**Hand-over note: camera helicopter for a survey company**

I visited a company that maps quarries, farmland and power-line corridors, and builds its own field equipment. It wants a battery-electric, single-rotor camera helicopter drone for its crews and partner offices, 60 a year. The crews are surveyors, not trained helicopter pilots.

- **Camera:** their mapping camera is fixed. Body 117 x 66 x 34 mm, lens 68 mm across and 72 mm long, 0.7 kg, 1/4-20 tripod thread. Allow 0.2 kg more for filters and a hood.
- **View:** from the horizon to straight down. The lens must stay plumb with the craft 15 degrees nose-up or rolled 25 degrees.
- **Flight:** 25 minutes, all of it in the hover if need be, with a fifth of the charge left.
- **Mass:** 14 kg at most, ready to fly with camera.
- **Transport:** a van bay 1.8 m long, 0.45 m wide and 0.75 m high.
- **Landing:** rough ground without rocking, slopes up to 10 degrees, touchdown at 1 m/s without damage. The bare lens, looking down, stays 70 mm off the ground.
- **Loss of drive or flight battery:** it must come down no faster than 10 m/s, without piloting skill.
- **Handling:** one switch must make the craft safe to touch, whatever its electronics do.
- **Surroundings:** -10 to 40 °C, dusty, dry weather.
- **Service:** batteries changed in the field with no more than one hand tool. Their own mechanics do the repairs and don't want to solder to take the craft apart.
- **Cost:** parts and labour under €9,000 a craft, without the camera.

Processes and suppliers are open. They have a normal workshop and buy in the rest.

## Design

**One hover sum sizes the rotor and the batteries**

At the 14 kg limit the rotor lifts 137 N. For a 1.8 m disc (2.54 m²) the ideal power is √(137³ / (2 x 1.225 x 2.54)) = 643 W. I assume 55% of the shaft power becomes lift and 80% of the battery power reaches the shaft. That is 1,170 W at the shaft and 33 A at 44.4 V, plus about 1.5 A for electronics. Two six-cell, 20 Ah packs in series then last 28 minutes on four fifths of their charge. A 1.4 m rotor would travel more easily, but power rises as the radius falls: 44 A, and 22 minutes. It fails, so the radius is 900 mm and the blades fold.

The packs stand on the flanks, close to the mast. In the nose, 190 mm further forward, their 4.1 kg would shift the mass centre by about 60 mm.

**Motor to mast in one dry stage**

At 1,200 rpm, 1,170 W is 9.3 N m. The 310 rpm/V motor gives 0.031 N m per ampere. Through 127:13 teeth, its continuous 45 A makes 13.5 N m before losses. I rate the drive at 12 N m, with a peak of 17.

The large gear is acetal against a hardened steel pinion, because grease would hold the dust. At 9.3 N m its teeth carry 147 N, about 27 MPa at the root (147 / (12 x 0.45)). At 12 N m it is 35 MPa, more than acetal bears for long, so this gear is a service part. Bench runs must set how many hours it may fly.

A one-way clutch good for 28.5 N m lets the rotor run on when the motor stops. The mast is a 14 x 8 mm tube of hardened 42CrMo4, which sees 35 MPa in torsion at peak, and about four times that at the edges of its cross holes.

**Holding and pitching the blades**

Each 260 g blade pulls 1.9 kN (0.26 kg x 126² x 0.46 m). One M5 bolt takes this in double shear at 48 MPa. A thrust bearing between two radial bearings passes it to a 10 mm spindle, and an M6 screw holds each end at about 100 MPa, the grip's own pull included. Three servos tilt and lift the swashplate. Each gives 1 N m continuously on a 22 mm horn, or 45 N. The force the blades ask for has to be measured.

**A tail clear of the main disc**

The tail shaft is 1,060 mm behind the mast, so the two discs pass 10 mm apart. A shorter boom would put the tail blades' tips, 630 mm up, under main blades at 640 mm that droop and flap. Peak torque asks for 17 / 1.06 = 16 N of tail thrust, and the tail rotor, 150 mm in radius, gives up to 20 N. That bends the 25 x 1 mm aluminium boom to 35 MPa at its rear saddle.

A belt is simpler, but over a metre it needs re-tensioning. I take a shaft with acetal mitre gears, whose meshes are set once by two screws in the boom, one at the rear saddle and one at the tail. The tube turns at 7,000 rpm. With one mid support it would whirl at about 6,750 rpm; with two it whirls near 15,000.

The tail servo sees up to 25 N on its 22 mm horn, 0.55 N m of its continuous 1 N m.

**Three feet around a hanging camera**

Four feet rock on rough ground; three don't. Two front legs straddle the camera and one rear leg stands under the boom, 392 mm behind the mast. I expect the mass centre 370 mm up and about 114 mm inside the line from a front foot to the rear one, so the craft tips at 17 degrees. The legs are 2 mm 7075-T6 plates, which bend and spring back where softer aluminium would stay bent.

The camera hangs from four rubber mounts on two direct-drive motors. Each gives 0.35 N m continuously. The camera and its extras hang about 40 mm to the left of the roll axis, which asks for 0.35 N m, but the tilt motor on the other side takes back 0.19 N m (0.26 kg x 75 mm). A slot for the tripod screw trims the balance.

**Coming down without a pilot**

Autorotation is gentle but needs skill or a working autopilot, so there is a parachute. Fired upward it would meet the rotor. It leaves aft instead, 4 degrees down and 18 degrees to the left, past the tail rotor. The autopilot first cuts the motor and stalls the rotors at full pitch.

Compressed air pushes a piston in a 68 mm bore, held by three nylon M4 screws. They shear at about 1,300 N, or 3.6 bar, and at about 5 bar when cold. A 60 ml bottle filled to 16 bar at 40 °C still brings the 65 ml breech to about 6 bar at -10 °C. A small backup pack feeds the servos and the air valve if the flight packs fail.

**Flat parts and few moulds, at sixty a year**

Carbon laminates would save about 1.5 kg, but they need lay-up that the cost aim doesn't allow. The mass limit leaves room for metal, so the frame is two 2 mm sides of 6061-T6, 60 mm apart, laser-cut with their windows and screw holes. Milled blocks between them carry the bearings. The mast, countershaft and boom blocks are dowelled, so the shafts keep their places after a repair.

- **Legs and camera brackets:** laser-cut and folded. The 7075 needs bend radii of at least 8 mm.
- **Mast, countershaft, spindle and tail shaft:** machined soft, then hardened and ground.
- **Canopy:** two vacuum-formed ABS halves, which need draft and an open side.
- **Pushrod guide, antenna mount, stay fittings and launcher saddle:** printed in nylon powder.
- **Bought:** blades, motor, servos, bearings, packs, gimbal motors and the electronics except the power board.

**Leads, hose and the safe switch**

The heavy leads part at bullet connectors, so none of them has to be unsoldered to take off the tray or a frame side. The thin leads from the switches plug into the speed controller, the air valve and the backup pack. Signal leads cross the sides in rubber grommets, and the gimbal's leads pass through slip rings. A 4 mm nylon hose links air valve and breech. One two-pole switch breaks both the throttle lead and the valve's lead, so the autopilot can start neither rotor nor launcher.

**Build order and repair**

The bearing blocks go on the right frame side. The gears slide in, and the mast drops through them. Motor, electronics and saddles follow, then the left side, belly tray and legs. The boom arrives as a finished unit with its tail. Swashplate, head, launcher, gimbal, packs, canopy and blades come last. With the mast drawn and one front leg off, both large gears slide out sideways. Four screws free the canopy; the packs are held by straps, hook-and-loop tape and a plug.

**Check against the brief**

- **60 a year:** met; no part needs a production mould beyond the canopy's forming tools.
- **Camera and 0.2 kg extra:** met; the roll motor holds 0.16 N m (0.35 - 0.19) of its continuous 0.35.
- **View:** met with the craft level, nose-up, rolled or up to 15 degrees nose-down, the steepest that the autopilot is set to fly. Tilt runs from 15 degrees above level to 20 past straight down, roll 30 degrees each way. If the tilt stopped at level, the lens would fall short of the horizon by the whole nose-down angle. The camera has room there: its farthest corner swings 65 mm from the tilt axis, and at full roll the lens passes the leg brace by about 20 mm. A hood up to 80 mm across just clears it.
- **25 minutes:** 28 by calculation at 14 kg, about 33 at the expected mass; to be flown, hot and cold. Air at 40 °C takes about a minute off, and packs at -10 °C give less charge, so they must start warm.
- **14 kg:** met by estimate, 12.5 kg. My working budget was 11.0 kg, and the metal plates exceed it. The isolator, separate release and height sensor named below must fit in the 1.5 kg left.
- **Van bay:** met with blades folded aft and their pitch level, 1.55 x 0.36 x 0.66 m in 1.8 x 0.45 x 0.75. At 6 degrees of pitch one tip rises 85 mm, to 0.73 m, and at 13 degrees it no longer fits, so the autopilot must level the pitch before it is switched off.
- **Rough ground and 10 degree slope:** met, on the estimated mass centre: the craft tips at 17 degrees.
- **1 m/s touchdown:** I estimate that the legs spring back from 1.3 m/s; to be drop-tested.
- **Lens clearance:** met, 80 mm against 70, which leaves 10 mm for the rubber mounts' sag.
- **10 m/s descent:** at 12.5 kg, 1.8 m² of open canopy gives 7 m/s at a drag coefficient of 2.2 and 8.6 at 1.5; to be tested. With only 1.8 m² of cloth, at about 0.8, it would be 12, so the canopy is bought by its open area. That takes up to 3.6 m² of cloth and brings the packed parachute to about 170 g; whether it goes into the launcher's 390 cm³ has to be tried. Missed near the ground, where it opens too late.
- **One safe switch:** missed in part. It holds motor and launcher whatever the autopilot does, but the speed controller stays live, so only unplugging a pack guards against a fault of its own. The servos stay live too, and can pinch a finger with 145 N (3.2 N m / 22 mm). The switch must become a hand-operated isolator that also breaks the controller's and the servos' supplies, with a pre-charge so that the surge can't weld its contacts; it will be bigger and heavier. Its place, and the heavy leads' way through it, have to be worked out.
- **-10 to 40 °C and dust:** to be tested. The bottle is rated for 20 bar, but 20 bar filled at -10 °C would reach 24 at 40 °C. So it is filled to 16 only, which becomes 19.
- **Service:** battery change met, with one hex key for the canopy. Repair without soldering is met: the heavy leads part at bullet connectors and the thin ones at plugs.
- **€9,000:** not shown; parts and labour have to be costed before release. Aluminium plate, the formed canopy and dry acetal gears serve it.

Two weak spots can't stay. The autopilot releases the parachute, so its own failure isn't covered: a separate release must be able to stop the rotors and fire it, and the safe switch must break its lead too. The rotors must stop first, which costs height: below the height that drop tests give, the autopilot must land the craft by autorotation, with a sensor that measures its height over the ground. How the release takes the pitch servos over from a failed autopilot, and what range the sensor needs, have to be worked out.

Two more stay open. Under the parachute the craft hangs nose-down and will be damaged on landing; the company must be asked whether it can bear that. The mass centre lies about 12 mm behind the mast, and sliding the packs 8 mm forward takes off less than 3 mm of that. Whether cyclic pitch can trim the rest, or other parts must move forward, has to be worked out.

The model that follows doesn't have the isolator, the separate release or the height sensor yet. All three come before its release, and so do the tests left open above. Main gears must run until they break, and both ways down be proved from the hover, over empty ground.

design.py (build123d, millimetres) builds the pieces and their assembly, and ends with product, the parts list, where each made piece names the folder of its shop programs. Its other words: bodies: what moves as one, the first standing still; joins: how the copies of a body hold; joints: a tree, each at 0 in the pose drawn; loops: pins that close a linkage; couples: gears, screws, belts and cables; cables: drawn only; order: each copy with the way it comes from, and how far; show: about six seconds of the product at work; yearly: how many are made in a year; spec: the ratings, loads, sizes and flows of such a product; drives: what moves each axis; tools: tool points with their payload; balances: it walks, flies, swims or balances; tolerances: datums, sizes and fits that matter, by piece. Part 1 of 5:

FILE: design.py
"""Battery-electric flybarless camera helicopter on a tripod undercarriage.

The nose points to -y, the mast stands on the z axis, +x is the craft's left. The main rotor turns clockwise from above.
"""

import math
from contextlib import contextmanager
from functools import cache

from build123d import *


# ---------------------------------------------------------------- main sizes
HUB_Z = 640  # feathering spindle above the floor
BOOM_Z = 480
TAIL_Y = 1060  # mast to tail shaft: the tail disc lies wholly outside the main one
ROTOR_RADIUS = 900
TAIL_RADIUS = 150  # up to 20 N of thrust at 7000 rpm; the drive's peak torque asks 16
ROTOR_AZIMUTH = -16.5  # the first blade, from +x
BLADE_PITCH = 6
COLLECTIVE = 13
TAIL_AZIMUTH = 22.5  # one tooth of a mitre gear
TAIL_PITCH = 5

PITCH = {2.5: 0.45, 3: 0.5, 4: 0.7, 5: 0.8, 6: 1}  # ISO coarse threads
CLEAR = {3: 3.4, 4: 4.5}  # clearance holes
LEAD_IN, SHAFT_EDGE = 0.3, 0.5
EDGE_BREAK = 0.3  # on the long plates that hands meet
PLAY = 0.05  # running and sliding fits, on the diameter
SLIP = 0.03  # a reamer's oversize, for a bought shaft, ball or bolt
PRESS = 0.01  # a bearing's seat is this much smaller than its ring
BOND = 0.03  # room for retaining compound, on the diameter

# Bearings: bore, outside, width
MAST_BEARING = (14, 26, 7)
SHAFT_BEARING = (6, 13, 5)
GRIP_BEARING = (10, 19, 5)
SWASH_BEARING = (30, 42, 7)
TAIL_BEARING = (5, 10, 4)
SLIDER_BEARING, SLIDER_FLANGE = (8, 12, 3.5), (13.6, 0.8)  # MF128ZZ: its flange across and thick
GRIP_THRUST = (10, 18, 5.5)
TAIL_THRUST = (5, 10, 4)
CLUTCH, CLUTCH_SEAT = (20, 26, 26), 25.97  # HFL2026; its seat in light metal is R6
SHIM = 0.5
DOWEL, DOWEL_HOLE = (2, 6), 5  # ISO 2338: diameter and length; depth of its hole
LINK_PIN_HOLE = 1.98  # reamed under size for a link's ISO 2338 pin, 2 m6, which only this fit keeps in

# ---------------------------------------------------------------- frame
PLATE = 2
FRAME_IN = 30  # inner face of each frame side
FRAME_OUT = FRAME_IN + PLATE
FRAME_BOTTOM = 289
FRAME_OUTLINE = [(-170, FRAME_BOTTOM, 4), (140, FRAME_BOTTOM, 6), (148, 395, 12), (222, 408, 8), (232, 432, 6), (270, 432, 10), (315, 448, 6), (315, 500, 6), (204, 500, 6), (194, 506, 6), (66, 515, 6),
                 (44, 528, 6), (18, 528, 3), (12, 539, 4), (-4, 539, 4), (-10, 528, 3), (-85, 528, 20), (-190, 470, 30), (-238, 420, 12), (-238, 378, 12), (-188, 322, 20)]
FRAME_WINDOWS = [  # lightening windows
    *[[(front, 304), (back, 304), (back, 376), (front, 376)] for front, back in ((-110, -38), (-22, 42), (74, 120))], [(-172, 322), (-146, 322), (-146, 376), (-220, 376)],
    [(-146, 446), (-96, 446), (-96, 508), (-146, 480)], [(88, 392), (128, 392), (128, 446), (88, 446)], [(188, 446), (230, 446), (230, 490), (188, 490)]]
GEAR_WINDOW = [(26, 402.5), (26, 414), (69, 414), (69, 445), (52, 445), (52, 463)]  # its rear half: with the mast drawn, both gears slide out through it on their hubs
CABLE_WAYS = {"nose": (-110, 418), "rear servo": (-28, 473), "tail": (143, 428), "hose": (90, 491)}  # grommets
BAR = 8  # square cross bars
BELLY_BARS = [(y, FRAME_BOTTOM + BAR / 2) for y in (-118, -5, 78)]
DECK_Z = 394
DECK_BARS = [(y, DECK_Z - BAR / 2) for y in (-228, -118)]
LEG_BARS = [(-152, 297), (-134, 297)]
REAR_BAR = (250, 440)
BAR_SCREW_X = 16

# ---------------------------------------------------------------- main drive
MAST_D, MAST_BORE, MAST_BOTTOM, MAST_TOP = 14, 8, 376, HUB_Z - 10
BLOCK_T, BLOCK_W, BLOCK_SCREW = 10, 32, 11
LOWER_BLOCK_Z, UPPER_BLOCK_Z = 392, 516  # undersides
COLLAR_H, COLLAR_BOLT = 14, 8
GEAR_TEETH, PINION_TEETH, PINION_SHIFT = 127, 13, 0.3  # module 1: 9.77 to 1
TAIL_GEAR_TEETH, TAKE_OFF_TEETH = 123, 21  # the tail turns 5.86 times as fast as the mast
GEAR_Z, GEAR_W, GEAR_WEB = 420, 12, 4
TAIL_GEAR_Z, TAIL_GEAR_W = 436, 6
CLUTCH_HUB = (44, 58, 51)  # seat of the gear, flange, screw circle
TAIL_GEAR_HUB = (26, 44, 35)
COLLAR_D, SLEEVE_NECK = 26, 17
TAIL_GEAR_BOLT_Z = 452
CROSS_BOLT_SEAT = 12  # from the mast's axis to the head of a cross bolt
MOTOR_Y = -(GEAR_TEETH + PINION_TEETH) / 2
MOTOR_Z, MOUNT_T, MOUNT_SCREW = 400, 6, 18
MOTOR_SCREWS = 30  # four M4 on this circle
MOTOR_SHAFT, PINION_BLOCK_Z = 55, 448  # the shaft's end runs in a bearing above the gears
COUNTER_Y = (TAIL_GEAR_TEETH + TAKE_OFF_TEETH) / 2
COUNTER_T, COUNTER_W, COUNTER_SCREW = 8, 18, 4.5
SHAFT_D, FLAT_R, FLAT_L = 6, 2.5, 6  # every set screw bears on a flat
MITRE_MODULE, MITRE_TEETH = 1.5, 16
MITRE_BACK, MITRE_FRONT, MITRE_SCREW = 18, 7, 15  # distances from the apex

# ---------------------------------------------------------------- rotor head
HUB_HALF, HUB_BOSS, HUB_D, HUB_BOTTOM, HUB_BOLT = 28, 12, 22, -44, -20  # heights from the spindle
SLIT, SLIT_TOP = 1.5, -27
DAMPER, DAMPER_WASHER = (10, 16, 10), (10.1, 12.8)
GRIP_START, GRIP_LIP, GRIP_SPACER, GRIP_SLOT, GRIP_END = 30, 32, 17, 74, 100  # along the spindle
GRIP_D, GRIP_NECK, GRIP_FLAT = 32, 23.5, 13.5
ARM_SEAT, ARM_H, ARM_PLAY = 14, 8, 0.15  # floor and width of the channel that keys the pitch arm, and the arm's room in it
SPINDLE_HALF = GRIP_LIP + 2 * GRIP_BEARING[2] + GRIP_SPACER + GRIP_THRUST[2] + SHIM
ARM_SCREWS, ARM_T = (54, 69), 6
PITCH_BALL = 27  # behind the spindle, square to it through the mast's axis
BLADE_BOLT, BLADE_ROOT, ROOT_R = 90, 14, 15
FORK, FORK_LEAD_IN, FORK_BUSH = BLADE_ROOT + 0.2, 1, (8, 12, 1)  # bush: outside, flange, flange thickness
BLADE_SPAN, BLADE_FOLD = ROTOR_RADIUS - BLADE_BOLT, [-90, 90]
LEADING, TRAILING = -22, 50  # edges of the blade, from its bolt
BLADE_ROWS = [(-20, -45, 75, 18), (16, -45, 75, 18), (40, -24, 53, 7.5), (79, -22.4, 52, 4.6), (767, -22.4, 52, 4.3), (787, -11, 52, 3.6), (801, 12.5, 52, 2.3), (811, 46, 54, 0.8)]  # x, leading, trailing, half thickness
DRIVER_PIVOT, DRIVER_T, DRIVER_ARM, DRIVER_LINK = (11.5, -36), 4, 38, 35
DRIVER_Y = (HUB_D + DRIVER_T) / 2 + 0.2  # the arms lie beside the hub
PIVOT_D, PIVOT_FLANGE = 5, 1.7

# ---------------------------------------------------------------- swashplate, servos and links
SWASH_Z, SWASH_DROP, SWASH_R, SWASH_FLAT = 565, 10, 48, 21
SWASH_ARMS = (-30, 210, 90)
SWASH_BALL_D, SWASH_RACE = 22, (26, 8)
GUIDE_T, GUIDE_SCREW_X = 5, 12
BALL_D, BALL_NECK, BALL_SEAT, LINK_END = 7, 5.4, 2.6, 15
SERVO_ROD, PITCH_ROD = 46, 55
SERVO_Z, HORN, HORN_DROOP = 495, 22, 7
SERVO_CASE, SERVO_W, SERVO_AXIS, SERVO_EAR, SERVO_FACE = 40.4, 20, 10.1, 2.5, 16.6  # a standard servo
SERVO_HOLES = [(x, y) for x in (-34.85, 14.65) for y in (-5, 5)]
SERVO_WINDOW, NUT_PLATE_T = (SERVO_CASE + 0.6, SERVO_W + 0.6, 0.8), 3
FRONT_SERVO_Y, REAR_SERVO_Y, TAIL_SERVO_Y = -SWASH_R / 2 - HORN, SWASH_R - HORN, 200

# ---------------------------------------------------------------- boom and tail
BOOM_D, BOOM_WALL = 25, 1
PLUG_FLANGE = 2
BOOM_START, BOOM_END = COUNTER_Y + MITRE_BACK + PLUG_FLANGE, TAIL_Y - MITRE_BACK - PLUG_FLANGE
SADDLES, SADDLE_SCREW, SADDLE_DROP, CAP_SCREW_X = (112, 290), 8, 11, 19.5
TUBE_D, TUBE_GAP, TUBE_PIN, SUPPORTS = 10, 18, 10, (410, 725)  # the drive tube turns at 7000 rpm and whirls at 15000
TUBE_SEAT = TUBE_D - PLAY  # its outside as ground: the support bearings slide along it and are bonded at their places
CASE_HALF, CLAMP_L, CLAMP_SCREW, TAIL_PLATE_T, TAIL_POST_Y = 18, 20, 10, 3, 20
PINCH_Z = 19.5
BRACKET_SCREWS, BRACKET_T = [(13, -5.5), (13, 5.5)], 4
CLAMP_DOWEL, CLAMP_LOCK = (6, 6), -5  # from the clamp's middle: its dowels, and the screw that pins it to the boom
TAIL_SHAFT_L, SLIDER_X, TAIL_LINK = 109, -39, 28
SLIDER_SLEEVE, SLIDER_PAD, SLIDER_BALL = (-5.5, 22.5), 9.6, 14  # the sleeve is twice as long as its ball stands off the shaft, so it cannot bind
TAIL_LIP, TAIL_SLOT, TAIL_BOLT, TAIL_GRIP_END, TAIL_ROOT, TAIL_FLAT, TAIL_HORN = 8, 26, 35, 41, 5, 7, 14
TAIL_SPINDLE, TAIL_HORN_T = 20.5, 4.5
TAIL_LEADING, TAIL_TRAILING = -10, 22
TAIL_ROWS = [(-9, -16, 30, 7), (7, -16, 30, 7), (24, -10.4, 23, 2.2), (116, -10.4, 23, 1.9)]
CRANK_LONG, CRANK_T = 26, 4
CRANK_Z = BOOM_Z - 16 - BRACKET_T - 0.2 - CRANK_T  # its underside
PUSH_X, PUSH_Z = -(FRAME_IN - SERVO_FACE - BALL_NECK), CRANK_Z - BALL_NECK
PUSH_D, PUSH_WALL, STUD = 5, 1.5, 16
PUSH_START, PUSH_END = TAIL_SERVO_Y + LINK_END + 1, TAIL_Y - CRANK_LONG - LINK_END - 1
ANTENNA_Y, PUSH_GUIDE_Y, STAY_Y = 440, 550, 750
STAY_ROOT, STAY_D, EYE_T, EYE_NECK = (135, 376), 6, 4, 10
STAY_SPAN = math.hypot(STAY_Y - STAY_ROOT[0], BOOM_Z - STAY_ROOT[1])
STABILISER_Z = 21

# ---------------------------------------------------------------- legs
CANT, FOOT_X, LEG_GAP = 12, 178, 10
SLOPE = math.tan(math.radians(CANT))
FOOT_Z = PLATE / 2 * math.sin(math.radians(CANT))
INNER_FOOT_X = FOOT_X - (LEG_GAP + PLATE) / math.cos(math.radians(CANT))
FLANGE_X = FRAME_OUT + PLATE / 2
LEG_BEND = 4 * PLATE  # the least radius of 7075-T6
OUTER_PATH = [(FOOT_X, FOOT_Z), (FOOT_X - 414 * SLOPE, FOOT_Z + 414, 70), (FLANGE_X, 454, LEG_BEND), (FLANGE_X, 478)]  # middle of the sheet: x, z, inner radius
INNER_PATH = [(INNER_FOOT_X, FOOT_Z), (INNER_FOOT_X - 260 * SLOPE, FOOT_Z + 260, 12), (FLANGE_X, 283, LEG_BEND), (FLANGE_X, 305)]
OUTER_FRONT = [(0, -210), (128, -190), (228, -166), (308, -130), (360, -90), (412, -26), (446, 38), (478, 84)]  # along the sheet, y
OUTER_REAR = [(0, -142), (128, -132), (228, -114), (300, -80), (360, -32), (412, 34), (446, 96), (478, 134)]
LEG_SPACERS = [(8, -202), (8, -149), (130, -183), (130, -138), (250, -130)]
BRACE_AT, BRACE_D = (228, -144), 8
REAR_FOOT, FOOT_D = (392, 8), 16
REAR_PATH = [(FLANGE_X, 498), (FLANGE_X, 428, LEG_BEND), (LEG_GAP / 2 + PLATE / 2, 26, LEG_BEND), (LEG_GAP / 2 + PLATE / 2, 2)]
REAR_SPACER = (350, 160)

CANOPY_ROWS = [(-336, 6, 378, 388, 368), (-320, 16, 383, 408, 348), (-290, 34, 394, 438, 322), (-250, 54, 407, 475, 302), (-200, 75, 421, 514, 291),
               (-140, 93, 437, 554, 287), (-70, 102, 447, 578, 285), (18, 99, 449, 591, 284)]  # y, half width, chine, crown, keel
CROWN = [(1, 0), (0.86, 0.28), (0.69, 0.58), (0.48, 0.86), (0.25, 0.975), (0, 1)]  # parts of the half width and of the height
BELLY = [(1, 0), (0.85, 0.15), (0.68, 0.38), (0.57, 0.68), (0.45, 0.92), (0.24, 0.99), (0, 1)]
CANOPY_WALL, CHINE_LIP = 1.5, 3
MAST_NOTCH = [(-56, 60), (-56, -48, 28), (56, -48, 28), (56, 60)]
VENT = [(-17, -243, 4), (17, -243, 4), (14, -215, 12), (-14, -215, 12)]
BELLY_NOTCH = [(-92, 60), (-90, 0, 60), (-77, -70, 150), (-75, -140, 60), (-60, -178, 20), (60, -178, 20), (75, -140, 60), (77, -70, 150), (90, 0, 60), (92, 60)]
CANOPY_POSTS, POST_D, POST_OFFSET = {"Front": (-160, 466), "Rear": (4, 532)}, 10, 1.6
GROMMET = (4, 6, 9, 1.5)  # bore, hole, flange, flange thickness

# ---------------------------------------------------------------- gimbal, packs, avionics, parachute
GIMBAL_Y, GIMBAL_Z = -85, 135  # where roll and tilt axes meet
HANGER_T, GIMBAL_T, CRADLE_T = 6, 4, 3
DAMPER_H, DAMPERS = 28, [(x, y) for x in (-17, 17) for y in (-90, -60)]
HANGER_TOP = FRAME_BOTTOM - PLATE - DAMPER_H
ROLL_Y, TILT_X = 26, -50  # front faces of the two motors
DRIVE_HUB, DRIVE_CASE_SCREWS, DRIVE_HUB_SCREWS = 10, 38, 12  # hub length; squares of M3 holes
DRIVE_SOCKET = (20, 33)  # width; its top above the axis
HANGER_PATH = [(-102, HANGER_TOP - HANGER_T / 2), (-42, HANGER_TOP - HANGER_T / 2, 6), (ROLL_Y - HANGER_T / 2, 178, 6), (ROLL_Y - HANGER_T / 2, GIMBAL_Z - 28)]
ROLL_ARM_PATH = [(16, ROLL_Y - DRIVE_HUB - GIMBAL_T / 2), (TILT_X + GIMBAL_T / 2, ROLL_Y - DRIVE_HUB - GIMBAL_T / 2, 4), (TILT_X + GIMBAL_T / 2, GIMBAL_Y - 28)]
CAMERA, CAMERA_X, CAMERA_Z, LENS_X, LENS_D, LENS_L = (117, 66, 34), 26, 152, 45, 68, 72
CRADLE_X, CRADLE_Y = TILT_X + DRIVE_HUB + CRADLE_T / 2, GIMBAL_Y + CAMERA[1] / 2 + CRADLE_T / 2
CRADLE_PATH = [(GIMBAL_Y - 16, CRADLE_X), (CRADLE_Y, CRADLE_X, 3), (CRADLE_Y, LENS_X + 14)]
PACK, PACK_Y, PACK_PAD = (48, 185, 100), -60, 5  # setting the packs fore or aft on their tape trims the balance
PACK_TAPE = (38, 148, 2)
PACK_LEAD_X = 81  # a pack's leads leave its outer cell, with slack for that trim
GUARD_T, GUARD_RIM, GUARD_HOLE = 1, (7, 4), 6.4
PACK_FRONT, PACK_BACK = PACK_Y - PACK[1] / 2, PACK_Y + PACK[1] / 2
PACK_X, PACK_Z = FRAME_OUT + PACK_PAD + PACK[0] / 2, FRAME_BOTTOM + PACK_PAD
WING_FRONT, WING_WINDOW, WING_WINDOWS = -124, (30, 40, 8), (-64, 4)
WING_Y = (WING_FRONT + PACK_BACK) / 2
STRAPS, STRAP_W, STRAP_T = (-98, -30), 20, 1.5
BOARD_PADS = {"pack +": (18, -14), "pack -": (-18, -14), "motor +": (8, -39), "motor -": (-8, -39), "regulator": (21, 2), "autopilot": (-21, 6), "radio": (-21, 24), "gimbal": (0, 42), "valve": (-12, 42), "backup": (12, 42)}
BOARD, BOARD_Y, BOARD_SCREWS, BOARD_T = (54, 96), -61, [(x, y) for x in (-22, 22) for y in (-43, 43)], 1.6
AVIONICS_Y, CONTROLLER_SCREWS, CONTROLLER_END = -173, [(x, y) for x in (-18, 18) for y in (-40, 40)], 46
PHASES, PHASE_Z = (-8, 0, 8), -17  # the speed controller's sockets for the motor
VALVE_Y, VALVE_SCREW_X = 108, 11
LAUNCHER_D, LAUNCHER_L, LAUNCHER_HOOPS = 70, 140, (62, 122)
LAUNCHER_DIP, LAUNCHER_YAW = 4, 18  # it fires aft, down from the main rotor and to the left, away from the tail rotor
LAUNCHER_SEAT, LAUNCHER_BARS, BREECH = (96, 513), (0, 88), (-52, -41, 42)  # top of the front bar; the bars and the middle of the breech from there
SWITCH_AT, BACKUP_SWITCH_AT, CHARGE_AT = (164, 468), (132, 326), (132, 305)
SOCKET_AT, SOCKET, SOCKET_SCREW = (58, 356), (10, 21), 15  # XT90 panel sockets for the packs
CABLE_TIES, TIE_Z, BOOM_TIES = (-44, 40), 473, (500, 650, 880)
GIMBAL_CONTROLLER, GIMBAL_CONTROLLER_X = (40, 26, 8), -6
SOCKET_PINS, PACK_BULLET, MOTOR_BULLET, BULLET_WEB = (SOCKET_AT[1] - 5.5, SOCKET_AT[1] + 5.5), (22, 32), (8, -140, 322), 3  # the heavy leads part at bullet connectors
GIMBAL_LEAD_Y, LEAD_GROMMET = 8, (8, 12, 15, 1.5)
BACKUP, BACKUP_Y, RADIO, REGULATOR, NOSE_UNITS = (30, 54, 22), 43, (60, 36, 12), (56, 34, 14), (-160, 422)

X, Y, Z = Vector(1, 0, 0), Vector(0, 1, 0), Vector(0, 0, 1)
STANDING = (Align.CENTER, Align.CENTER, Align.MIN)


# ================================================================ features
def at(point, z=Z, x=None):
    return Location(Plane(Vector(point), x_dir=x, z_dir=z))


def polar(radius, angle, z=0):
    return Vector(radius * math.cos(math.radians(angle)), radius * math.sin(math.radians(angle)), z)


def square(side, z=0):
    return [Vector(x, y, z) for x in (-side / 2, side / 2) for y in (-side / 2, side / 2)]


def outline(points, plane=Plane.XY, corner=fillet):
    """A polygon; a third number rounds (or chamfers) that corner."""
    area = sum(a[0] * b[1] - b[0] * a[1] for a, b in zip(points, [*points[1:], points[0]]))
    with BuildSketch(plane) as sketch:
        Polygon(*[p[:2] for p in points[::1 if area > 0 else -1]], align=None)
        for p in points:
            if len(p) > 2 and p[2]:
                corner(sketch.vertices().sort_by_distance((p[0], p[1], 0))[0], p[2])
    return sketch.sketch


def section(points):
    """Half the section of a round piece: radius, height, chamfer."""
    return outline(points, Plane.XZ, chamfer)


def ring(bore, outside, length, edge=0.0, start=0.0):
    with BuildPart() as part:
        revolve(section([(bore / 2, start, bore and edge), (outside / 2, start, edge), (outside / 2, start + length, edge), (bore / 2, start + length, bore and edge)]), Axis.Z)
    return part.part


def drill(d, depth, way, *points):
    with Locations(*[at(p, way) for p in points]):
        Cylinder(d / 2, depth, align=STANDING, mode=Mode.SUBTRACT)


def tap(d, depth, way, *points):
    """A blind thread, its core drilled two pitches deeper."""
    drill(d, depth, way, *points)
    drill(d - PITCH[d], depth + 2 * PITCH[d], way, *points)


def seat(d, depth, way, point):
    """A bore with a lead-in."""
    drill(d, depth, way, point)
    with Locations(at(point, way)):
        Cone(d / 2 + LEAD_IN, d / 2, LEAD_IN, align=STANDING, mode=Mode.SUBTRACT)


def block(x, y, z, mode=Mode.ADD):
    with Locations((x[0], y[0], z[0])):
        Box(x[1] - x[0], y[1] - y[0], z[1] - z[0], align=Align.MIN, mode=mode)


def holes(d, *points):
    with Locations(*[tuple(p)[:2] for p in points]):
        Circle(d / 2, mode=Mode.SUBTRACT)


def frame_taps(z, *ys):
    """M3 threads in both ends of a piece that spans the frame."""
    for side in (-1, 1):
        tap(3, 7.5, X * -side, *[(side * FRAME_IN, y, z) for y in ys])


def frame_dowels(z, y=0):
    """A reamed hole in both ends of a piece that spans the frame."""
    for side in (-1, 1):
        drill(DOWEL[0], DOWEL_HOLE, X * -side, (side * FRAME_IN, y, z))


def flats(*heights, length=FLAT_L):
    """On the +x side of a shaft that lies along z."""
    for z in heights:
        block((FLAT_R, SHAFT_D), (-SHAFT_D, SHAFT_D), (z - length / 2, z + length / 2), Mode.SUBTRACT)


def tooth_angle(teeth, radius, shift=0.0, backlash=0.1):
    """Half the angle that an involute tooth of module 1 takes up at that radius."""
    alpha = math.radians(20)
    roll = math.acos(min(teeth / 2 * math.cos(alpha) / radius, 1))
    return math.degrees((math.pi / 2 + 2 * shift * math.tan(alpha) - backlash) / teeth + math.tan(alpha) - alpha - math.tan(roll) + roll)


def spur(teeth, shift=0.0):
    root, tip = teeth / 2 + shift - 1.25, teeth / 2 + shift + 1
    foot = max(root, teeth / 2 * math.cos(math.radians(20)))
    edges = []
    for k in range(teeth):
        flank = lambda r, side, k=k: polar(r, 360 * k / teeth + side * tooth_angle(teeth, r, shift))
        for side in (-1, 1):
            edges.append(Edge.make_three_point_arc(flank(foot, side), flank((foot + tip) / 2, side), flank(tip, side)))
            if foot > root:
                edges.append(Edge.make_line(flank(root, side), flank(foot, side)))
        edges.append(Edge.make_three_point_arc(flank(tip, -1), flank(tip, 0), flank(tip, 1)))
        edges.append(Edge.make_line(flank(root, 1), flank(root, -1, k + 1)))
    return Face(Wire(edges))


def k_factor(radius, t):
    return 0.38 if radius <= t else 0.43 if radius <= 3 * t else 0.5


def unfold(path, t):
    """Bends (place in the flat, angle, radius) of a sheet whose middle follows path, and where each straight would start in the flat."""
    bends, starts = [], [0]
    for a, b, c in zip(path, path[1:], path[2:]):
        turn = (math.degrees(math.atan2(c[1] - b[1], c[0] - b[0]) - math.atan2(b[1] - a[1], b[0] - a[0])) + 180) % 360 - 180
        setback = (b[2] + t / 2) * math.tan(math.radians(abs(turn)) / 2)
        allowance = math.radians(abs(turn)) * (b[2] + k_factor(b[2], t) * t)
        begin = starts[-1] + math.dist(a[:2], b[:2]) - setback
        bends.append((begin + allowance / 2, turn, b[2]))
        starts.append(begin + allowance - setback)
    return bends, [*starts, starts[-1] + math.dist(path[-2][:2], path[-1][:2])]


def cut_plate(flat, t, edge=0.0):
    """The flat, t thick; edge: how far its outline and its windows are broken on both faces."""
    with BuildPart() as plate:
        extrude(flat, t, dir=Z)
        if edge:
            chamfer([e for face in plate.faces().filter_by(Plane.XY) for wire in face.wires() if wire.length > 50 for e in wire.edges()], edge)
    return plate.part


def fold(flat, path, t, edge=0.0):
    """That plate, bent along lines square to x."""
    plate = cut_plate(flat, t, edge)

    def slab(x0, x1):
        return (plate & Solid.make_box(x1 - x0, 2000, 3 * t).moved(Pos(x0, -1000, -t))).solids()

    def spans(face, x, z):
        return sorted(sorted(v.Y for v in e.vertices()) for e in face.intersect(Edge.make_line((x, -1000, z), (x, 1000, z))).edges())

    def across(x):
        if not edge:
            return [Wire.make_polygon([(x, a, 0), (x, b, 0), (x, b, t), (x, a, t)]) for a, b in spans(flat.face(), x, 0)]
        return [Wire.make_polygon([(x, y, z) for y, z in ((a, edge), (c, 0), (d, 0), (b, edge), (b, t - edge), (d, t), (c, t), (a, t - edge))])
                for (a, b), (c, d) in zip(spans(flat.face(), x, 0), spans(plate.faces().sort_by(Axis.Z)[0], x, 0))]

    frame, start, solids = Location(), -50, []
    for x, angle, radius in unfold(path, t)[0]:
        allowance = math.radians(abs(angle)) * (radius + k_factor(radius, t) * t)
        begin, centre = x - allowance / 2, t + radius if angle > 0 else -radius
        swing = lambda f: frame * Pos(begin, 0, centre) * Rot(0, -angle * f, 0) * Pos(-begin - f * allowance, 0, -centre)
        solids += [frame * s for s in slab(start, begin)]
        parts = [k / 8 for k in range(9)] if abs(angle) > 10 else [0, 1]
        for wires in zip(*[across(begin + f * allowance) for f in parts]):
            if abs(wires[0].length - wires[-1].length) + abs(wires[0].center().Y - wires[-1].center().Y) < 1e-6:
                solids.append(frame * Solid.revolve(Face(wires[0]), abs(angle), Axis((begin, 0, centre), Y * -angle)))
            else:
                solids.append(Solid.make_loft([swing(f) * w for f, w in zip(parts, wires)]))
        frame, start = swing(1), begin + allowance
    solids += [frame * s for s in slab(start, 2000)]
    with BuildPart() as sheet:
        add(solids)
    return sheet.part


def laid(path, t, u, v, origin=(0, 0, 0)):
    """The place of a folded sheet whose path is drawn on the axes u and v."""
    along = (u * (path[1][0] - path[0][0]) + v * (path[1][1] - path[0][1])).normalized()
    normal = u.cross(v).cross(along)
    return at(Vector(origin) + u * path[0][0] + v * path[0][1] - normal * t / 2, normal, along)


def mirrored(shape, plane=Plane.XZ):
    with BuildPart() as part:
        add(mirror(shape, plane, mode=Mode.PRIVATE))
    return part.part


# ================================================================ frame
SADDLE_PLACE = Pos(0, *LAUNCHER_SEAT) * Rot(-LAUNCHER_DIP, 0, 0)
BARREL = at(BREECH, polar(1, 90 - LAUNCHER_YAW), polar(1, 180 - LAUNCHER_YAW))
LAUNCHER = SADDLE_PLACE * BARREL


MAST_BLOCKS = [(0, z + BLOCK_T / 2) for z in (LOWER_BLOCK_Z, UPPER_BLOCK_Z)]
COUNTER_BLOCKS = [(COUNTER_Y, BOOM_Z + k * (MITRE_BACK + COUNTER_T / 2)) for k in (-1, 1)]
BOOM_SADDLES = [(y, BOOM_Z - SADDLE_DROP) for y in SADDLES]


def frame_screws():
    """(y, z) of the screws through a frame side, by what they hold; those of the saddles hold a leg too."""
    pairs = lambda half, *middles: [(y + s * half, z) for y, z in middles for s in (-1, 1)]
    return {"mast": pairs(BLOCK_SCREW, *MAST_BLOCKS), "countershaft": pairs(COUNTER_SCREW, *COUNTER_BLOCKS), "deck": DECK_BARS, "belly": BELLY_BARS,
            "motor": pairs(MOUNT_SCREW, (MOTOR_Y, MOTOR_Z + MOUNT_T / 2)) + pairs(COUNTER_SCREW, (MOTOR_Y, PINION_BLOCK_Z + COUNTER_T / 2)),
            "launcher": [tuple((SADDLE_PLACE * Pos(0, y, -BAR / 2)).position)[1:] for y in LAUNCHER_BARS],
            "outer": pairs(SADDLE_SCREW, BOOM_SADDLES[0]), "inner": LEG_BARS, "rear": [*pairs(SADDLE_SCREW, BOOM_SADDLES[1]), REAR_BAR]}


SERVO_SEATS = [(FRONT_SERVO_Y, SERVO_Z), (REAR_SERVO_Y, SERVO_Z), (TAIL_SERVO_Y, PUSH_Z - HORN)]
UNIT_SCREWS = [(y + a, z + b) for y, z in SERVO_SEATS for a, b in SERVO_HOLES] + [(SOCKET_AT[0], SOCKET_AT[1] + s * SOCKET_SCREW) for s in (-1, 1)]


def frame_side_flat():
    with BuildSketch() as flat:
        add(outline(FRAME_OUTLINE))
        for window in FRAME_WINDOWS:
            add(outline([(*p, 6) for p in window]), mode=Mode.SUBTRACT)
        add(outline([(y, z, 3) for y, z in GEAR_WINDOW + [(-y, z) for y, z in GEAR_WINDOW[::-1]]]), mode=Mode.SUBTRACT)
        with Locations(*[(y + SERVO_AXIS - SERVO_CASE / 2, z) for y, z in SERVO_SEATS]):
            RectangleRounded(*SERVO_WINDOW, mode=Mode.SUBTRACT)
        with Locations(*[(y, PACK_Z + PACK[2] + STRAP_T / 2) for y in STRAPS]):
            SlotOverall(STRAP_W + 4, 3, mode=Mode.SUBTRACT)
        holes(CLEAR[3], *[p for group in frame_screws().values() for p in group], STAY_ROOT, *CANOPY_POSTS.values())
        with Locations(SOCKET_AT):
            RectangleRounded(SOCKET[0] + 0.6, SOCKET[1] + 0.6, 1, mode=Mode.SUBTRACT)
        holes(CLEAR[3], *UNIT_SCREWS)
        with Locations(*frame_screws()["motor"]):  # the motor slides with its mount and its pinion's bearing to set the backlash
            SlotOverall(CLEAR[3] + 1.6, CLEAR[3], mode=Mode.SUBTRACT)
        holes(DOWEL[0] + SLIP, *MAST_BLOCKS, *COUNTER_BLOCKS, *BOOM_SADDLES)
        holes(6.2, SWITCH_AT, BACKUP_SWITCH_AT)
        holes(8.2, CHARGE_AT)
        holes(LEAD_GROMMET[1], *CABLE_WAYS.values())
        with Locations(*[(y, TIE_Z + 0.5) for y in CABLE_TIES]):
            SlotOverall(5.5, 2.4, mode=Mode.SUBTRACT)
        holes(6, (SWASH_R, SERVO_Z - HORN * math.sin(math.radians(HORN_DROOP))))  # key hole for the rear link's screw
    return flat.sketch


@cache
def make_frame_side():
    return cut_plate(frame_side_flat(), PLATE, EDGE_BREAK)


@cache
def make_servo_nut_plate():  # lies round a servo's case behind the frame side
    with BuildPart() as plate:
        with BuildSketch():
            with Locations((SERVO_AXIS - SERVO_CASE / 2, 0)):
                RectangleRounded(58, 27, 5)
                RectangleRounded(*SERVO_WINDOW, mode=Mode.SUBTRACT)
            holes(3, *SERVO_HOLES)
        extrude(amount=NUT_PLATE_T)
    return plate.part


@cache
def make_cross_bar():
    with BuildPart() as bar:
        Box(2 * FRAME_IN, BAR, BAR)
        frame_taps(0, 0)
        drill(3, BAR, -Z, *[(s * BAR_SCREW_X, 0, BAR / 2) for s in (-1, 1)])
    return bar.part


@cache
def make_belly_tray():
    """Carries the packs on its wings, the power board on top and the gimbal below."""
    wing = FRAME_OUT + PACK_PAD + PACK[0]
    half = [(wing, WING_FRONT, 5), (wing, PACK_BACK, 8), (FRAME_OUT, PACK_BACK + 20, 10), (FRAME_OUT, 132, 6)]
    with BuildPart() as tray:
        with BuildSketch():
            add(outline(half + [(-x, y, r) for x, y, r in half[::-1]]))
            with Locations(*[(s * (FRAME_IN - STRAP_T / 2), y) for s in (-1, 1) for y in STRAPS]):
                SlotOverall(STRAP_W + 4, 3, rotation=90, mode=Mode.SUBTRACT)
            with Locations(*[(s * PACK_X, y) for s in (-1, 1) for y in WING_WINDOWS]):
                RectangleRounded(*WING_WINDOW, mode=Mode.SUBTRACT)
            holes(LEAD_GROMMET[1], (0, GIMBAL_LEAD_Y))
            holes(CLEAR[3], *[(s * BAR_SCREW_X, y) for s in (-1, 1) for y, _ in BELLY_BARS], *DAMPERS, *[(x, BOARD_Y + y) for x, y in BOARD_SCREWS], (-VALVE_SCREW_X, VALVE_Y), (VALVE_SCREW_X, VALVE_Y))
        extrude(amount=PLATE)
    return tray.part


@cache
def make_nose_deck():
    with BuildPart() as deck:
        with BuildSketch():
            RectangleRounded(2 * FRAME_IN - 1, DECK_BARS[1][0] - DECK_BARS[0][0] + 12, 4)
            RectangleRounded(22, 48, 6, mode=Mode.SUBTRACT)
            holes(CLEAR[3], *[(s * BAR_SCREW_X, y - AVIONICS_Y) for s in (-1, 1) for y, _ in DECK_BARS], *CONTROLLER_SCREWS)
        extrude(amount=PLATE)
    return deck.part


@cache
def make_autopilot_pad():
    with BuildPart() as pad:
        with BuildSketch():
            RectangleRounded(42, 68, 4)
        extrude(amount=PACK_PAD)
    return pad.part


@cache
def make_pack_pad():
    """Stands a pack off the frame side and its screw heads."""
    with BuildPart() as pad:
        with BuildSketch():
            RectangleRounded(PACK[1] - 6, PACK[2] - 24, 5)
            with GridLocations(92, 0, 2, 1):
                RectangleRounded(56, PACK[2] - 56, 8, mode=Mode.SUBTRACT)
        extrude(amount=PACK_PAD - GUARD_T)
    return pad.part


@cache
def make_pack_guard():
    """Lies between a pack's pouches and the screw heads; the screws behind it come out through its holes. x and y are the frame side's."""
    low = PACK_Z - GUARD_RIM[1]
    with BuildPart() as guard:
        with BuildSketch():
            with Locations((PACK_Y, low + PACK[2] / 2)):
                RectangleRounded(PACK[1] + 2 * GUARD_RIM[0], PACK[2], 3)
            holes(GUARD_HOLE, *LEG_BARS, *BELLY_BARS[:2], DECK_BARS[1])
            with Locations(*[(y, low) for y, _ in BELLY_BARS[:2]]):
                Rectangle(GUARD_HOLE, 2 * (BELLY_BARS[0][1] - low), mode=Mode.SUBTRACT)
        extrude(amount=GUARD_T)
    return guard.part


@cache
def make_pack_cushion():
    """Keeps a pack's pouches off the tray, and carries its hook-and-loop tape."""
    with BuildPart() as pad:
        with BuildSketch():
            RectangleRounded(PACK[0] - 2, PACK_BACK - WING_FRONT - 6, 5)
        extrude(amount=PACK_PAD - PACK_TAPE[2])
    return pad.part


@cache
def make_backup_pad():
    with BuildPart() as pad:
        with BuildSketch():
            RectangleRounded(*BACKUP[:2], 4)
        extrude(amount=PACK_PAD)
    return pad.part


# ================================================================ main drive
@cache
def make_bearing_block():
    _, outside, width = MAST_BEARING
    with BuildPart() as part:
        with BuildSketch():
            RectangleRounded(2 * FRAME_IN, BLOCK_W, 1.5)
            holes(8, (-19.5, 0), (19.5, 0))
        extrude(amount=BLOCK_T)
        seat(outside - PRESS, width, -Z, (0, 0, BLOCK_T))
        drill(outside - 3, BLOCK_T, Z, (0, 0, 0))
        frame_taps(BLOCK_T / 2, -BLOCK_SCREW, BLOCK_SCREW)
        frame_dowels(BLOCK_T / 2)
    return part.part


@cache
def make_motor_mount():
    with BuildPart() as mount:
        with BuildSketch():
            RectangleRounded(2 * FRAME_IN, 2 * MOUNT_SCREW + 10, 2)
            holes(16, (0, 0))
            holes(CLEAR[4], *square(MOTOR_SCREWS / math.sqrt(2)))
            with GridLocations(44, 0, 2, 1):
                SlotOverall(22, 9, rotation=90, mode=Mode.SUBTRACT)  # cooling air
        extrude(amount=MOUNT_T)
        frame_taps(MOUNT_T / 2, -MOUNT_SCREW, MOUNT_SCREW)
    return mount.part


@cache
def make_countershaft_block():
    """A third one carries the end of the motor's shaft."""
    _, outside, width = SHAFT_BEARING
    with BuildPart() as part:
        with BuildSketch():
            RectangleRounded(2 * FRAME_IN, COUNTER_W, 1.5)
        extrude(amount=COUNTER_T)
        seat(outside - PRESS, width, -Z, (0, 0, COUNTER_T))
        drill(outside - 2, COUNTER_T, Z, (0, 0, 0))
        frame_taps(COUNTER_T / 2, -COUNTER_SCREW, COUNTER_SCREW)
        frame_dowels(COUNTER_T / 2)
        tap(3, 6.5, Y, *[(s * GUIDE_SCREW_X, -COUNTER_W / 2, COUNTER_T / 2) for s in (-1, 1)])
    return part.part


MAST_BOLTS = [LOWER_BLOCK_Z - COLLAR_BOLT, UPPER_BLOCK_Z + BLOCK_T + COLLAR_BOLT, HUB_Z + HUB_BOLT]


@cache
def make_mast():
    with BuildPart() as mast:
        revolve(section([(MAST_BORE / 2, 0), (MAST_D / 2, 0, SHAFT_EDGE), (MAST_D / 2, MAST_TOP - MAST_BOTTOM, SHAFT_EDGE), (MAST_BORE / 2, MAST_TOP - MAST_BOTTOM)]), Axis.Z)
        drill(4.1, MAST_D, -Y, *[(0, MAST_D / 2, z - MAST_BOTTOM) for z in MAST_BOLTS])
        drill(4.1, MAST_D, -X, (MAST_D / 2, 0, TAIL_GEAR_BOLT_Z - MAST_BOTTOM))
    return mast.part


def cross_bolt_way(z, half):
    """A spot face, a close hole in the near wall and an M4 thread in the far one."""
    drill(8, 5, Y, (0, CROSS_BOLT_SEAT, z))
    drill(4.1, CROSS_BOLT_SEAT, Y, (0, 0, z))
    drill(4, half, -Y, (0, 0, z))


@cache
def make_mast_collar():
    """Its nose bears on the inner ring only."""
    r, bore = COLLAR_D / 2, (MAST_D + PLAY) / 2
    with BuildPart() as collar:
        revolve(section([(bore, 0, LEAD_IN), (8.8, 0), (8.8, 2), (r, 2, 0.5), (r, COLLAR_H, 0.5), (bore, COLLAR_H, LEAD_IN)]), Axis.Z)
        cross_bolt_way(COLLAR_BOLT, r)
    return collar.part


FLANGE_T, END_PLAY = 5, 0.2
CLUTCH_LOW = GEAR_W - CLUTCH[2] - 1  # the clutch hub's underside, from the main gear's
TAIL_HUB_TOP = TAIL_GEAR_BOLT_Z + 7


def gear_screws(hub):
    return [polar(hub[2] / 2, 45 + 90 * k) for k in range(4)]


@cache
def make_clutch_hub():
    """z = 0 is the main gear's seat. The one-way clutch lets the rotor run on when the motor stops; its drawn cup needs this thick wall."""
    r, flange, bore, lip = (CLUTCH_HUB[0] - PLAY) / 2, CLUTCH_HUB[1] / 2, CLUTCH_SEAT / 2, CLUTCH[0] / 2 + 1
    with BuildPart() as hub:
        revolve(section([(lip, CLUTCH_LOW), (r, CLUTCH_LOW, 0.5), (r, -FLANGE_T), (flange, -FLANGE_T, 0.5), (flange, 0, 0.5), (r, 0), (r, GEAR_W, 0.5),
                         (bore, GEAR_W, 0.5), (bore, CLUTCH_LOW + 1), (lip, CLUTCH_LOW + 1)]), Axis.Z)
        drill(3, FLANGE_T, -Z, *gear_screws(CLUTCH_HUB))
    return hub.part


SLEEVE_LOW, SLEEVE_STEP, SLEEVE_TOP, SLEEVE_CORNER = CLUTCH_LOW - END_PLAY, GEAR_W + END_PLAY, TAIL_HUB_TOP - GEAR_Z, 0.8


def clutch_sleeve_section(stock=0.0):
    """stock: what is left a side for grinding."""
    bore, race, neck, foot = (MAST_D + SLIP) / 2 - stock, CLUTCH[0] / 2 + stock, (SLEEVE_NECK - PLAY) / 2, SLEEVE_LOW - 1.5
    return section([(bore, foot), (CLUTCH[1] / 2, foot, 0.3), (CLUTCH[1] / 2, SLEEVE_LOW), (race, SLEEVE_LOW, SLEEVE_CORNER), (race, SLEEVE_STEP, 0.5 + stock), (neck, SLEEVE_STEP), (neck, SLEEVE_TOP, 0.3), (bore, SLEEVE_TOP, LEAD_IN + stock)])


@cache
def make_clutch_sleeve():
    """The hardened race of the clutch's rollers; z = 0 is the main gear's seat. One bolt passes through it, the tail gear's hub and the mast."""
    with BuildPart() as sleeve:
        revolve(clutch_sleeve_section(), Axis.Z)
        drill(4.1, SLEEVE_NECK, -Y, (0, SLEEVE_NECK / 2, TAIL_GEAR_BOLT_Z - GEAR_Z))
    return sleeve.part


@cache
def make_tail_gear_hub():
    """z = 0 is the underside of the tail drive gear."""
    r, flange, bore, low, top = (TAIL_GEAR_HUB[0] - PLAY) / 2, TAIL_GEAR_HUB[1] / 2, SLEEVE_NECK / 2, GEAR_Z + SLEEVE_STEP - TAIL_GEAR_Z, TAIL_HUB_TOP - TAIL_GEAR_Z
    with BuildPart() as hub:
        revolve(section([(bore, low, LEAD_IN), (r, low, 0.5), (r, TAIL_GEAR_W), (flange, TAIL_GEAR_W, 0.5), (flange, TAIL_GEAR_W + FLANGE_T, 0.5), (r, TAIL_GEAR_W + FLANGE_T),
                         (r, top, 0.5), (bore, top, LEAD_IN)]), Axis.Z)
        drill(3, FLANGE_T, Z, *[p + Z * TAIL_GEAR_W for p in gear_screws(TAIL_GEAR_HUB)])
        cross_bolt_way(TAIL_GEAR_BOLT_Z - TAIL_GEAR_Z, r)
    return hub.part


def gear_wheel(teeth, shift, width, web, hub):
    with BuildPart() as wheel:
        extrude(spur(teeth, shift), width, dir=Z)
        if web < width:
            drill(teeth - 14, width, Z, (0, 0, web))
        drill(hub[0], width, Z, (0, 0, 0))
        drill(CLEAR[3], width, Z, *gear_screws(hub))
        drill(22, width, Z, *[polar(40, 22.5 + 45 * k) for k in range(8)])
    return wheel.part


@cache
def make_main_gear():
    return gear_wheel(GEAR_TEETH, -PINION_SHIFT, GEAR_W, GEAR_WEB, CLUTCH_HUB)


@cache
def make_tail_drive_gear():
    """Passes the tail rotor's power only: 44 N at its teeth at full tail thrust."""
    return gear_wheel(TAIL_GEAR_TEETH, 0, TAIL_GEAR_W, TAIL_GEAR_W, TAIL_GEAR_HUB)


MOTOR_PINION = (PINION_TEETH, PINION_SHIFT, GEAR_W + 2, (11, 12), (3, 9))  # teeth, shift, width, the hub's diameter and length, set screws below the teeth
TAKE_OFF_PINION = (TAKE_OFF_TEETH, 0, TAIL_GEAR_W + 2, (16, 9), (4.5,))
PINION_Z = GEAR_Z - 1
PINION_SPACER = PINION_BLOCK_Z - PINION_Z - MOTOR_PINION[2]  # stands on the motor's pinion and keeps the bearing above it in its seat


def pinion(teeth, shift, width, hub, set_screws):
    """Teeth from z = 0 up, the hub with its set screws below."""
    with BuildPart() as wheel:
        extrude(spur(teeth, shift), width, dir=Z)
        with Locations((0, 0, -hub[1])):
            Cylinder(hub[0] / 2, hub[1], align=STANDING)
        seat(SHAFT_D + 0.02, width + hub[1], Z, (0, 0, -hub[1]))
        drill(3, hub[0] / 2, X, *[(0, 0, -z) for z in set_screws])
    return wheel.part


@cache
def make_motor_pinion():
    return pinion(*MOTOR_PINION)


@cache
def make_take_off_pinion():
    return pinion(*TAKE_OFF_PINION)


COUNTER_BOTTOM, COUNTER_TOP = TAIL_GEAR_Z - 1, BOOM_Z + MITRE_BACK + SHAFT_BEARING[2] + 1
TAKE_OFF_Z = TAIL_GEAR_Z + TAIL_GEAR_W + 1
COUNTERSHAFT_FLATS = [TAKE_OFF_Z + TAKE_OFF_PINION[4][0] - COUNTER_BOTTOM, BOOM_Z + MITRE_SCREW - COUNTER_BOTTOM]


@cache
def make_countershaft():
    with BuildPart() as shaft:
        add(ring(0, SHAFT_D, COUNTER_TOP - COUNTER_BOTTOM, SHAFT_EDGE))
        flats(*COUNTERSHAFT_FLATS)
    return shaft.part


@cache
def make_gear_sleeve():
    """Holds a mitre gear against its bearing."""
    return ring(SHAFT_D + 0.1, 8, MITRE_BACK + MITRE_FRONT)


# ================================================================ rotor head
@cache
def make_rotor_hub():
    """The spindle lies along x. The drivers' pivot screws draw the slit foot onto the mast."""
    r, lug = HUB_D / 2, DRIVER_PIVOT[0] + 4.5
    half = [(lug, HUB_BOTTOM, 3), (lug, DRIVER_PIVOT[1] + 5, 3), (r, DRIVER_PIVOT[1] + 10, 4), (r, -r - 3, 4), (r + 3, -r, 3.5), (HUB_HALF - HUB_BOSS, -r), (HUB_HALF - HUB_BOSS, r)]
    with BuildPart() as hub:
        extrude(outline(half + [(-p[0], *p[1:]) for p in half[::-1]], Plane.XZ), r, both=True)
        for side in (-1, 1):
            with Locations(at((side * (HUB_HALF - HUB_BOSS), 0, 0), X * side)):
                Cylinder(r - 0.25, HUB_BOSS, align=STANDING)
            seat(DAMPER[1], DAMPER[2], X * -side, (side * HUB_HALF, 0, 0))
            drill(CLEAR[3], r, Y * side, (side * DRIVER_PIVOT[0], 0, DRIVER_PIVOT[1]))
            drill(3, r, Y * -side, (side * DRIVER_PIVOT[0], 0, DRIVER_PIVOT[1]))
        drill(12, 2 * HUB_HALF, X, (-HUB_HALF, 0, 0))
        seat(MAST_D, MAST_TOP - HUB_Z - HUB_BOTTOM + 1, Z, (0, 0, HUB_BOTTOM))
        block((-lug, lug), (-SLIT / 2, SLIT / 2), (HUB_BOTTOM, SLIT_TOP), Mode.SUBTRACT)
        drill(4.1, HUB_D, Y, (0, -r, HUB_BOLT))
    return hub.part

@cache
def make_spindle():
    with BuildPart() as spindle:
        add(ring(0, GRIP_BEARING[0], 2 * SPINDLE_HALF, SHAFT_EDGE, -SPINDLE_HALF))
        for side in (-1, 1):
            tap(6, 13, Z * -side, (0, 0, side * SPINDLE_HALF))
    return spindle.part


@cache
def make_damper_washer():
    """Between a damper and the first bearing's inner ring; it swings inside the hub's mouth as the spindle teeters."""
    return ring(*DAMPER_WASHER, GRIP_LIP - HUB_HALF, start=HUB_HALF)


def grip_section():
    r, bore = GRIP_D / 2, (GRIP_BEARING[1] - PRESS) / 2
    return section([(8.25, GRIP_START), (GRIP_NECK / 2, GRIP_START, 0.5), (GRIP_NECK / 2, 43), (r, 50), (r, GRIP_END), (bore, GRIP_END, LEAD_IN), (bore, GRIP_LIP), (8.25, GRIP_LIP)])


def grip_plan(plane=Plane.XZ):
    r = GRIP_D / 2 + 1
    return outline([(-r, 0), (r, 0), (r, GRIP_END + 1, 11), (-r, GRIP_END + 1, 11)], plane)


@cache
def make_blade_grip():
    """Along z from the mast's axis; x points to the trailing edge, y up. Its bearings go in through the fork."""
    r, mouth = GRIP_D / 2, FORK / 2 + FORK_LEAD_IN
    half = [(FORK / 2, GRIP_SLOT), (FORK / 2, GRIP_END - FORK_LEAD_IN), (mouth, GRIP_END)]
    with BuildPart() as grip:
        revolve(grip_section(), Axis.Z)
        extrude(grip_plan(), GRIP_FLAT, both=True, mode=Mode.INTERSECT)
        block((ARM_SEAT, r), (-ARM_H / 2, ARM_H / 2), (0, GRIP_END), Mode.SUBTRACT)
        extrude(outline(half + [(-y, z) for y, z in half[::-1]], Plane.YZ), r, both=True, mode=Mode.SUBTRACT)
        drill(FORK_BUSH[0], GRIP_D, -Y, (0, r, BLADE_BOLT))
        drill(3, r, X, *[(0, 0, z) for z in ARM_SCREWS])
    return grip.part


@cache
def make_fork_bush():
    """Carries the blade bolt from an ear across the bearings' bore to the blade's root; z = 0 is the ear's outer face."""
    outside, flange, t = FORK_BUSH
    bore, r, end = (5 + SLIP) / 2, (outside - SLIP) / 2, BLADE_ROOT / 2 - GRIP_FLAT
    with BuildPart() as bush:
        revolve(section([(bore, end), (r, end, LEAD_IN), (r, 0), (flange / 2, 0), (flange / 2, t, 0.3), (bore, t, LEAD_IN)]), Axis.Z)
    return bush.part


@cache
def make_grip_spacer():
    return ring(16, GRIP_BEARING[1] - PLAY, GRIP_SPACER)


@cache
def make_pitch_arm():
    """Two screws clamp its foot in the grip's channel, whose walls take the link's force if it slips."""
    face, reach, back = BALL_NECK, ARM_SCREWS[1] + 4, ARM_SEAT + ARM_T
    with BuildPart() as arm:
        extrude(outline([(reach, ARM_SEAT), (reach, back, 1), (46, back, 12), (face + 8, PITCH_BALL + 4, 4), (face, PITCH_BALL + 4, 1), (face, PITCH_BALL - 4, 1), (face + 8, PITCH_BALL - 4, 6), (44, ARM_SEAT, 8)]), (ARM_H - ARM_PLAY) / 2, both=True)
        drill(CLEAR[3], ARM_T, Y, *[(x, ARM_SEAT, 0) for x in ARM_SCREWS])
        tap(2.5, 5.5, X, (face, PITCH_BALL, 0))
    return arm.part


@cache
def make_driver_arm():
    """Turns the swashplate's inner ring with the hub."""
    with BuildPart() as arm:
        with BuildSketch():
            Circle(4.5)
            with Locations((DRIVER_ARM, 0)):
                Circle(3)
            add(outline([(0, -3.5), (DRIVER_ARM, -2.5), (DRIVER_ARM, 2.5), (0, 3.5)]))
            fillet([v for v in vertices() if 1 < v.X < DRIVER_ARM - 0.5 and abs(v.Y) > 1], 4)
            holes(LINK_PIN_HOLE, (DRIVER_ARM, 0))
        extrude(amount=DRIVER_T)
        seat(PIVOT_D, DRIVER_T, -Z, (0, 0, DRIVER_T))
    return arm.part


PIVOT_L = DRIVER_T + 0.3


@cache
def make_pivot_sleeve():
    r = (PIVOT_D - PLAY) / 2
    with BuildPart() as sleeve:
        revolve(section([(1.55, 0), (r, 0, 0.2), (r, PIVOT_L), (4, PIVOT_L), (4, PIVOT_L + PIVOT_FLANGE), (1.55, PIVOT_L + PIVOT_FLANGE)]), Axis.Z)
    return sleeve.part


# ================================================================ swashplate
INNER_BALLS = [Rot(0, 0, 90 * k) * Pos(SWASH_FLAT + BALL_NECK, y, 0) * Rot(0, 90, 0) for k, y in enumerate((-DRIVER_Y, 0) * 2)]  # driver, pitch link, driver, pitch link
SWASH_LOW = -SWASH_DROP - SWASH_BEARING[2] / 2


def inner_ring_section():
    top, shoulder, race, spigot = SWASH_RACE[1] / 2, SWASH_LOW + SWASH_BEARING[2], (SWASH_RACE[0] + BOND) / 2, (SWASH_BEARING[0] - BOND) / 2
    return section([(12.25, SWASH_LOW), (spigot, SWASH_LOW, 0.5), (spigot, shoulder), (16.5, shoulder), (16.5, -top), (27, -top, 0.3), (27, top, 0.3), (race, top, LEAD_IN), (race, -top), (12.25, -top)])


@cache
def make_swash_inner_ring():
    """Turns with the rotor; z = 0 is the centre of its ball."""
    with BuildPart() as part:
        revolve(inner_ring_section(), Axis.Z)
        Box(2 * SWASH_FLAT, 2 * SWASH_FLAT, 40, mode=Mode.INTERSECT)
        for ball in INNER_BALLS:
            tap(2.5, 5, -ball.z_axis.direction, (ball * Pos(0, 0, -BALL_NECK)).position)
    return part.part


@cache
def make_swash_outer_ring():
    """z = 0 is the plane of its three balls."""
    _, outside, width = SWASH_BEARING
    reach = SWASH_R - BALL_NECK
    with BuildPart() as part:
        with BuildSketch(Plane.XY.offset(-width / 2 - 1.5)):
            Circle(outside / 2 + 3)
            with PolarLocations(reach / 2, 3, SWASH_ARMS[0]):
                Rectangle(reach, 8)
            fillet([v for v in vertices() if math.hypot(v.X, v.Y) < outside / 2 + 4 and min(abs(v.X * math.sin(a) - v.Y * math.cos(a)) for a in map(math.radians, SWASH_ARMS)) > 3.9], 6)
        extrude(amount=width + 1.5)
        seat(outside + BOND, width, -Z, (0, 0, width / 2))
        drill(outside - 2.5, width, -Z, (0, 0, 0))
        for angle in SWASH_ARMS:
            tap(2.5, 6.5, polar(-1, angle), polar(reach, angle))
    return part.part


GUIDE_PIN_L, GUIDE_COLLAR, ROLLER = 17, 3, (4, 6, 8)


@cache
def make_guide_pin():
    """A sleeve on the rear ball's screw, which carries the roller."""
    r = (ROLLER[0] - PLAY) / 2
    with BuildPart() as pin:
        revolve(section([(1.275, 0), (2.4, 0), (2.4, GUIDE_COLLAR), (r, GUIDE_COLLAR), (r, GUIDE_PIN_L, 0.2), (1.275, GUIDE_PIN_L)]), Axis.Z)
    return pin.part


@cache
def make_guide_roller():
    """Runs in the guide's slot, and floats along its pin as the swashplate tilts."""
    return ring(ROLLER[0], ROLLER[1] - 0.1, ROLLER[2], 0.2, -ROLLER[2] / 2)


GUIDE_Z = BOOM_Z + MITRE_BACK + COUNTER_T / 2


@cache
def make_swash_guide():
    middle = SWASH_Z - SWASH_DROP - GUIDE_Z + 3
    half = [(GUIDE_SCREW_X + 5, -5, 3), (GUIDE_SCREW_X + 5, 6, 4), (7, 20, 12), (7, middle + 28, 6)]
    with BuildPart() as guide:
        with BuildSketch():
            add(outline(half + [(-x, y, r) for x, y, r in half[::-1]]))
            with Locations((0, middle)):
                SlotOverall(46, ROLLER[1], rotation=90, mode=Mode.SUBTRACT)
            holes(CLEAR[3], (-GUIDE_SCREW_X, 0), (GUIDE_SCREW_X, 0))
        extrude(amount=GUIDE_T)
    return guide.part


# ================================================================ boom and tail
CLAMP_Y = BOOM_END - CLAMP_L / 2
BOOM_LOCKS = (SADDLES[1], CLAMP_Y + CLAMP_LOCK)


@cache
def make_boom():
    """Runs along z; y is up. A screw stands in each of its two reamed holes: they set both mitre meshes and hold the tail shaft level."""
    with BuildPart() as boom:
        add(ring(BOOM_D - 2 * BOOM_WALL, BOOM_D, BOOM_END - BOOM_START))
        drill(3 + SLIP, 2 * BOOM_WALL, Y, *[(0, -BOOM_D / 2, y - BOOM_START) for y in BOOM_LOCKS])
    return boom.part


SADDLE_L, CAP_L, CAP_EAR, CLAMP_GAP = 2 * SADDLE_SCREW + 8, 12, 6, 0.5


@cache
def make_boom_saddle():
    """The boom runs along z; y is up."""
    with BuildPart() as saddle:
        with BuildSketch(Plane.XY.offset(-SADDLE_L / 2)):
            add(outline([(-FRAME_IN, -16), (FRAME_IN, -16), (FRAME_IN, -6, 1), (24, -CLAMP_GAP, 1), (-24, -CLAMP_GAP, 1), (-FRAME_IN, -6, 1)]))
            holes(BOOM_D, (0, 0))
        extrude(amount=SADDLE_L)
        for side in (-1, 1):
            tap(3, 7.5, X * -side, *[(side * FRAME_IN, -SADDLE_DROP, z) for z in (-SADDLE_SCREW, SADDLE_SCREW)])
            drill(3, 16, -Y, (side * CAP_SCREW_X, 0, 0))
        frame_dowels(0, -SADDLE_DROP)
        drill(3, 8, Y, (0, -16, 0))
    return saddle.part


@cache
def make_boom_cap():
    with BuildPart() as cap:
        with BuildSketch(Plane.XY.offset(-CAP_L / 2)):
            add(outline([(-24, CLAMP_GAP), (24, CLAMP_GAP), (24, CAP_EAR, 1), (14.5, CAP_EAR, 3), (10, 15.5, 8), (-10, 15.5, 8), (-14.5, CAP_EAR, 3), (-24, CAP_EAR, 1)]))
            holes(BOOM_D, (0, 0))
        extrude(amount=CAP_L)
        drill(CLEAR[3], CAP_EAR, Y, (-CAP_SCREW_X, 0, 0), (CAP_SCREW_X, 0, 0))
    return cap.part


@cache
def make_boom_plug():
    """Carries a drive shaft bearing in each end of the boom; z = 0 is its outer face."""
    _, outside, width = SHAFT_BEARING
    bore, spigot = (outside - PRESS) / 2, BOOM_D / 2 - BOOM_WALL - 0.05
    with BuildPart() as plug:
        revolve(section([(bore, 0, LEAD_IN), (BOOM_D / 2 - 0.1, 0, 0.3), (BOOM_D / 2 - 0.1, -PLUG_FLANGE), (spigot, -PLUG_FLANGE), (spigot, -14, 0.5), (5.5, -14), (5.5, -width), (bore, -width)]), Axis.Z)
    return plug.part


TUBE_L = BOOM_END - BOOM_START - 2 * TUBE_GAP
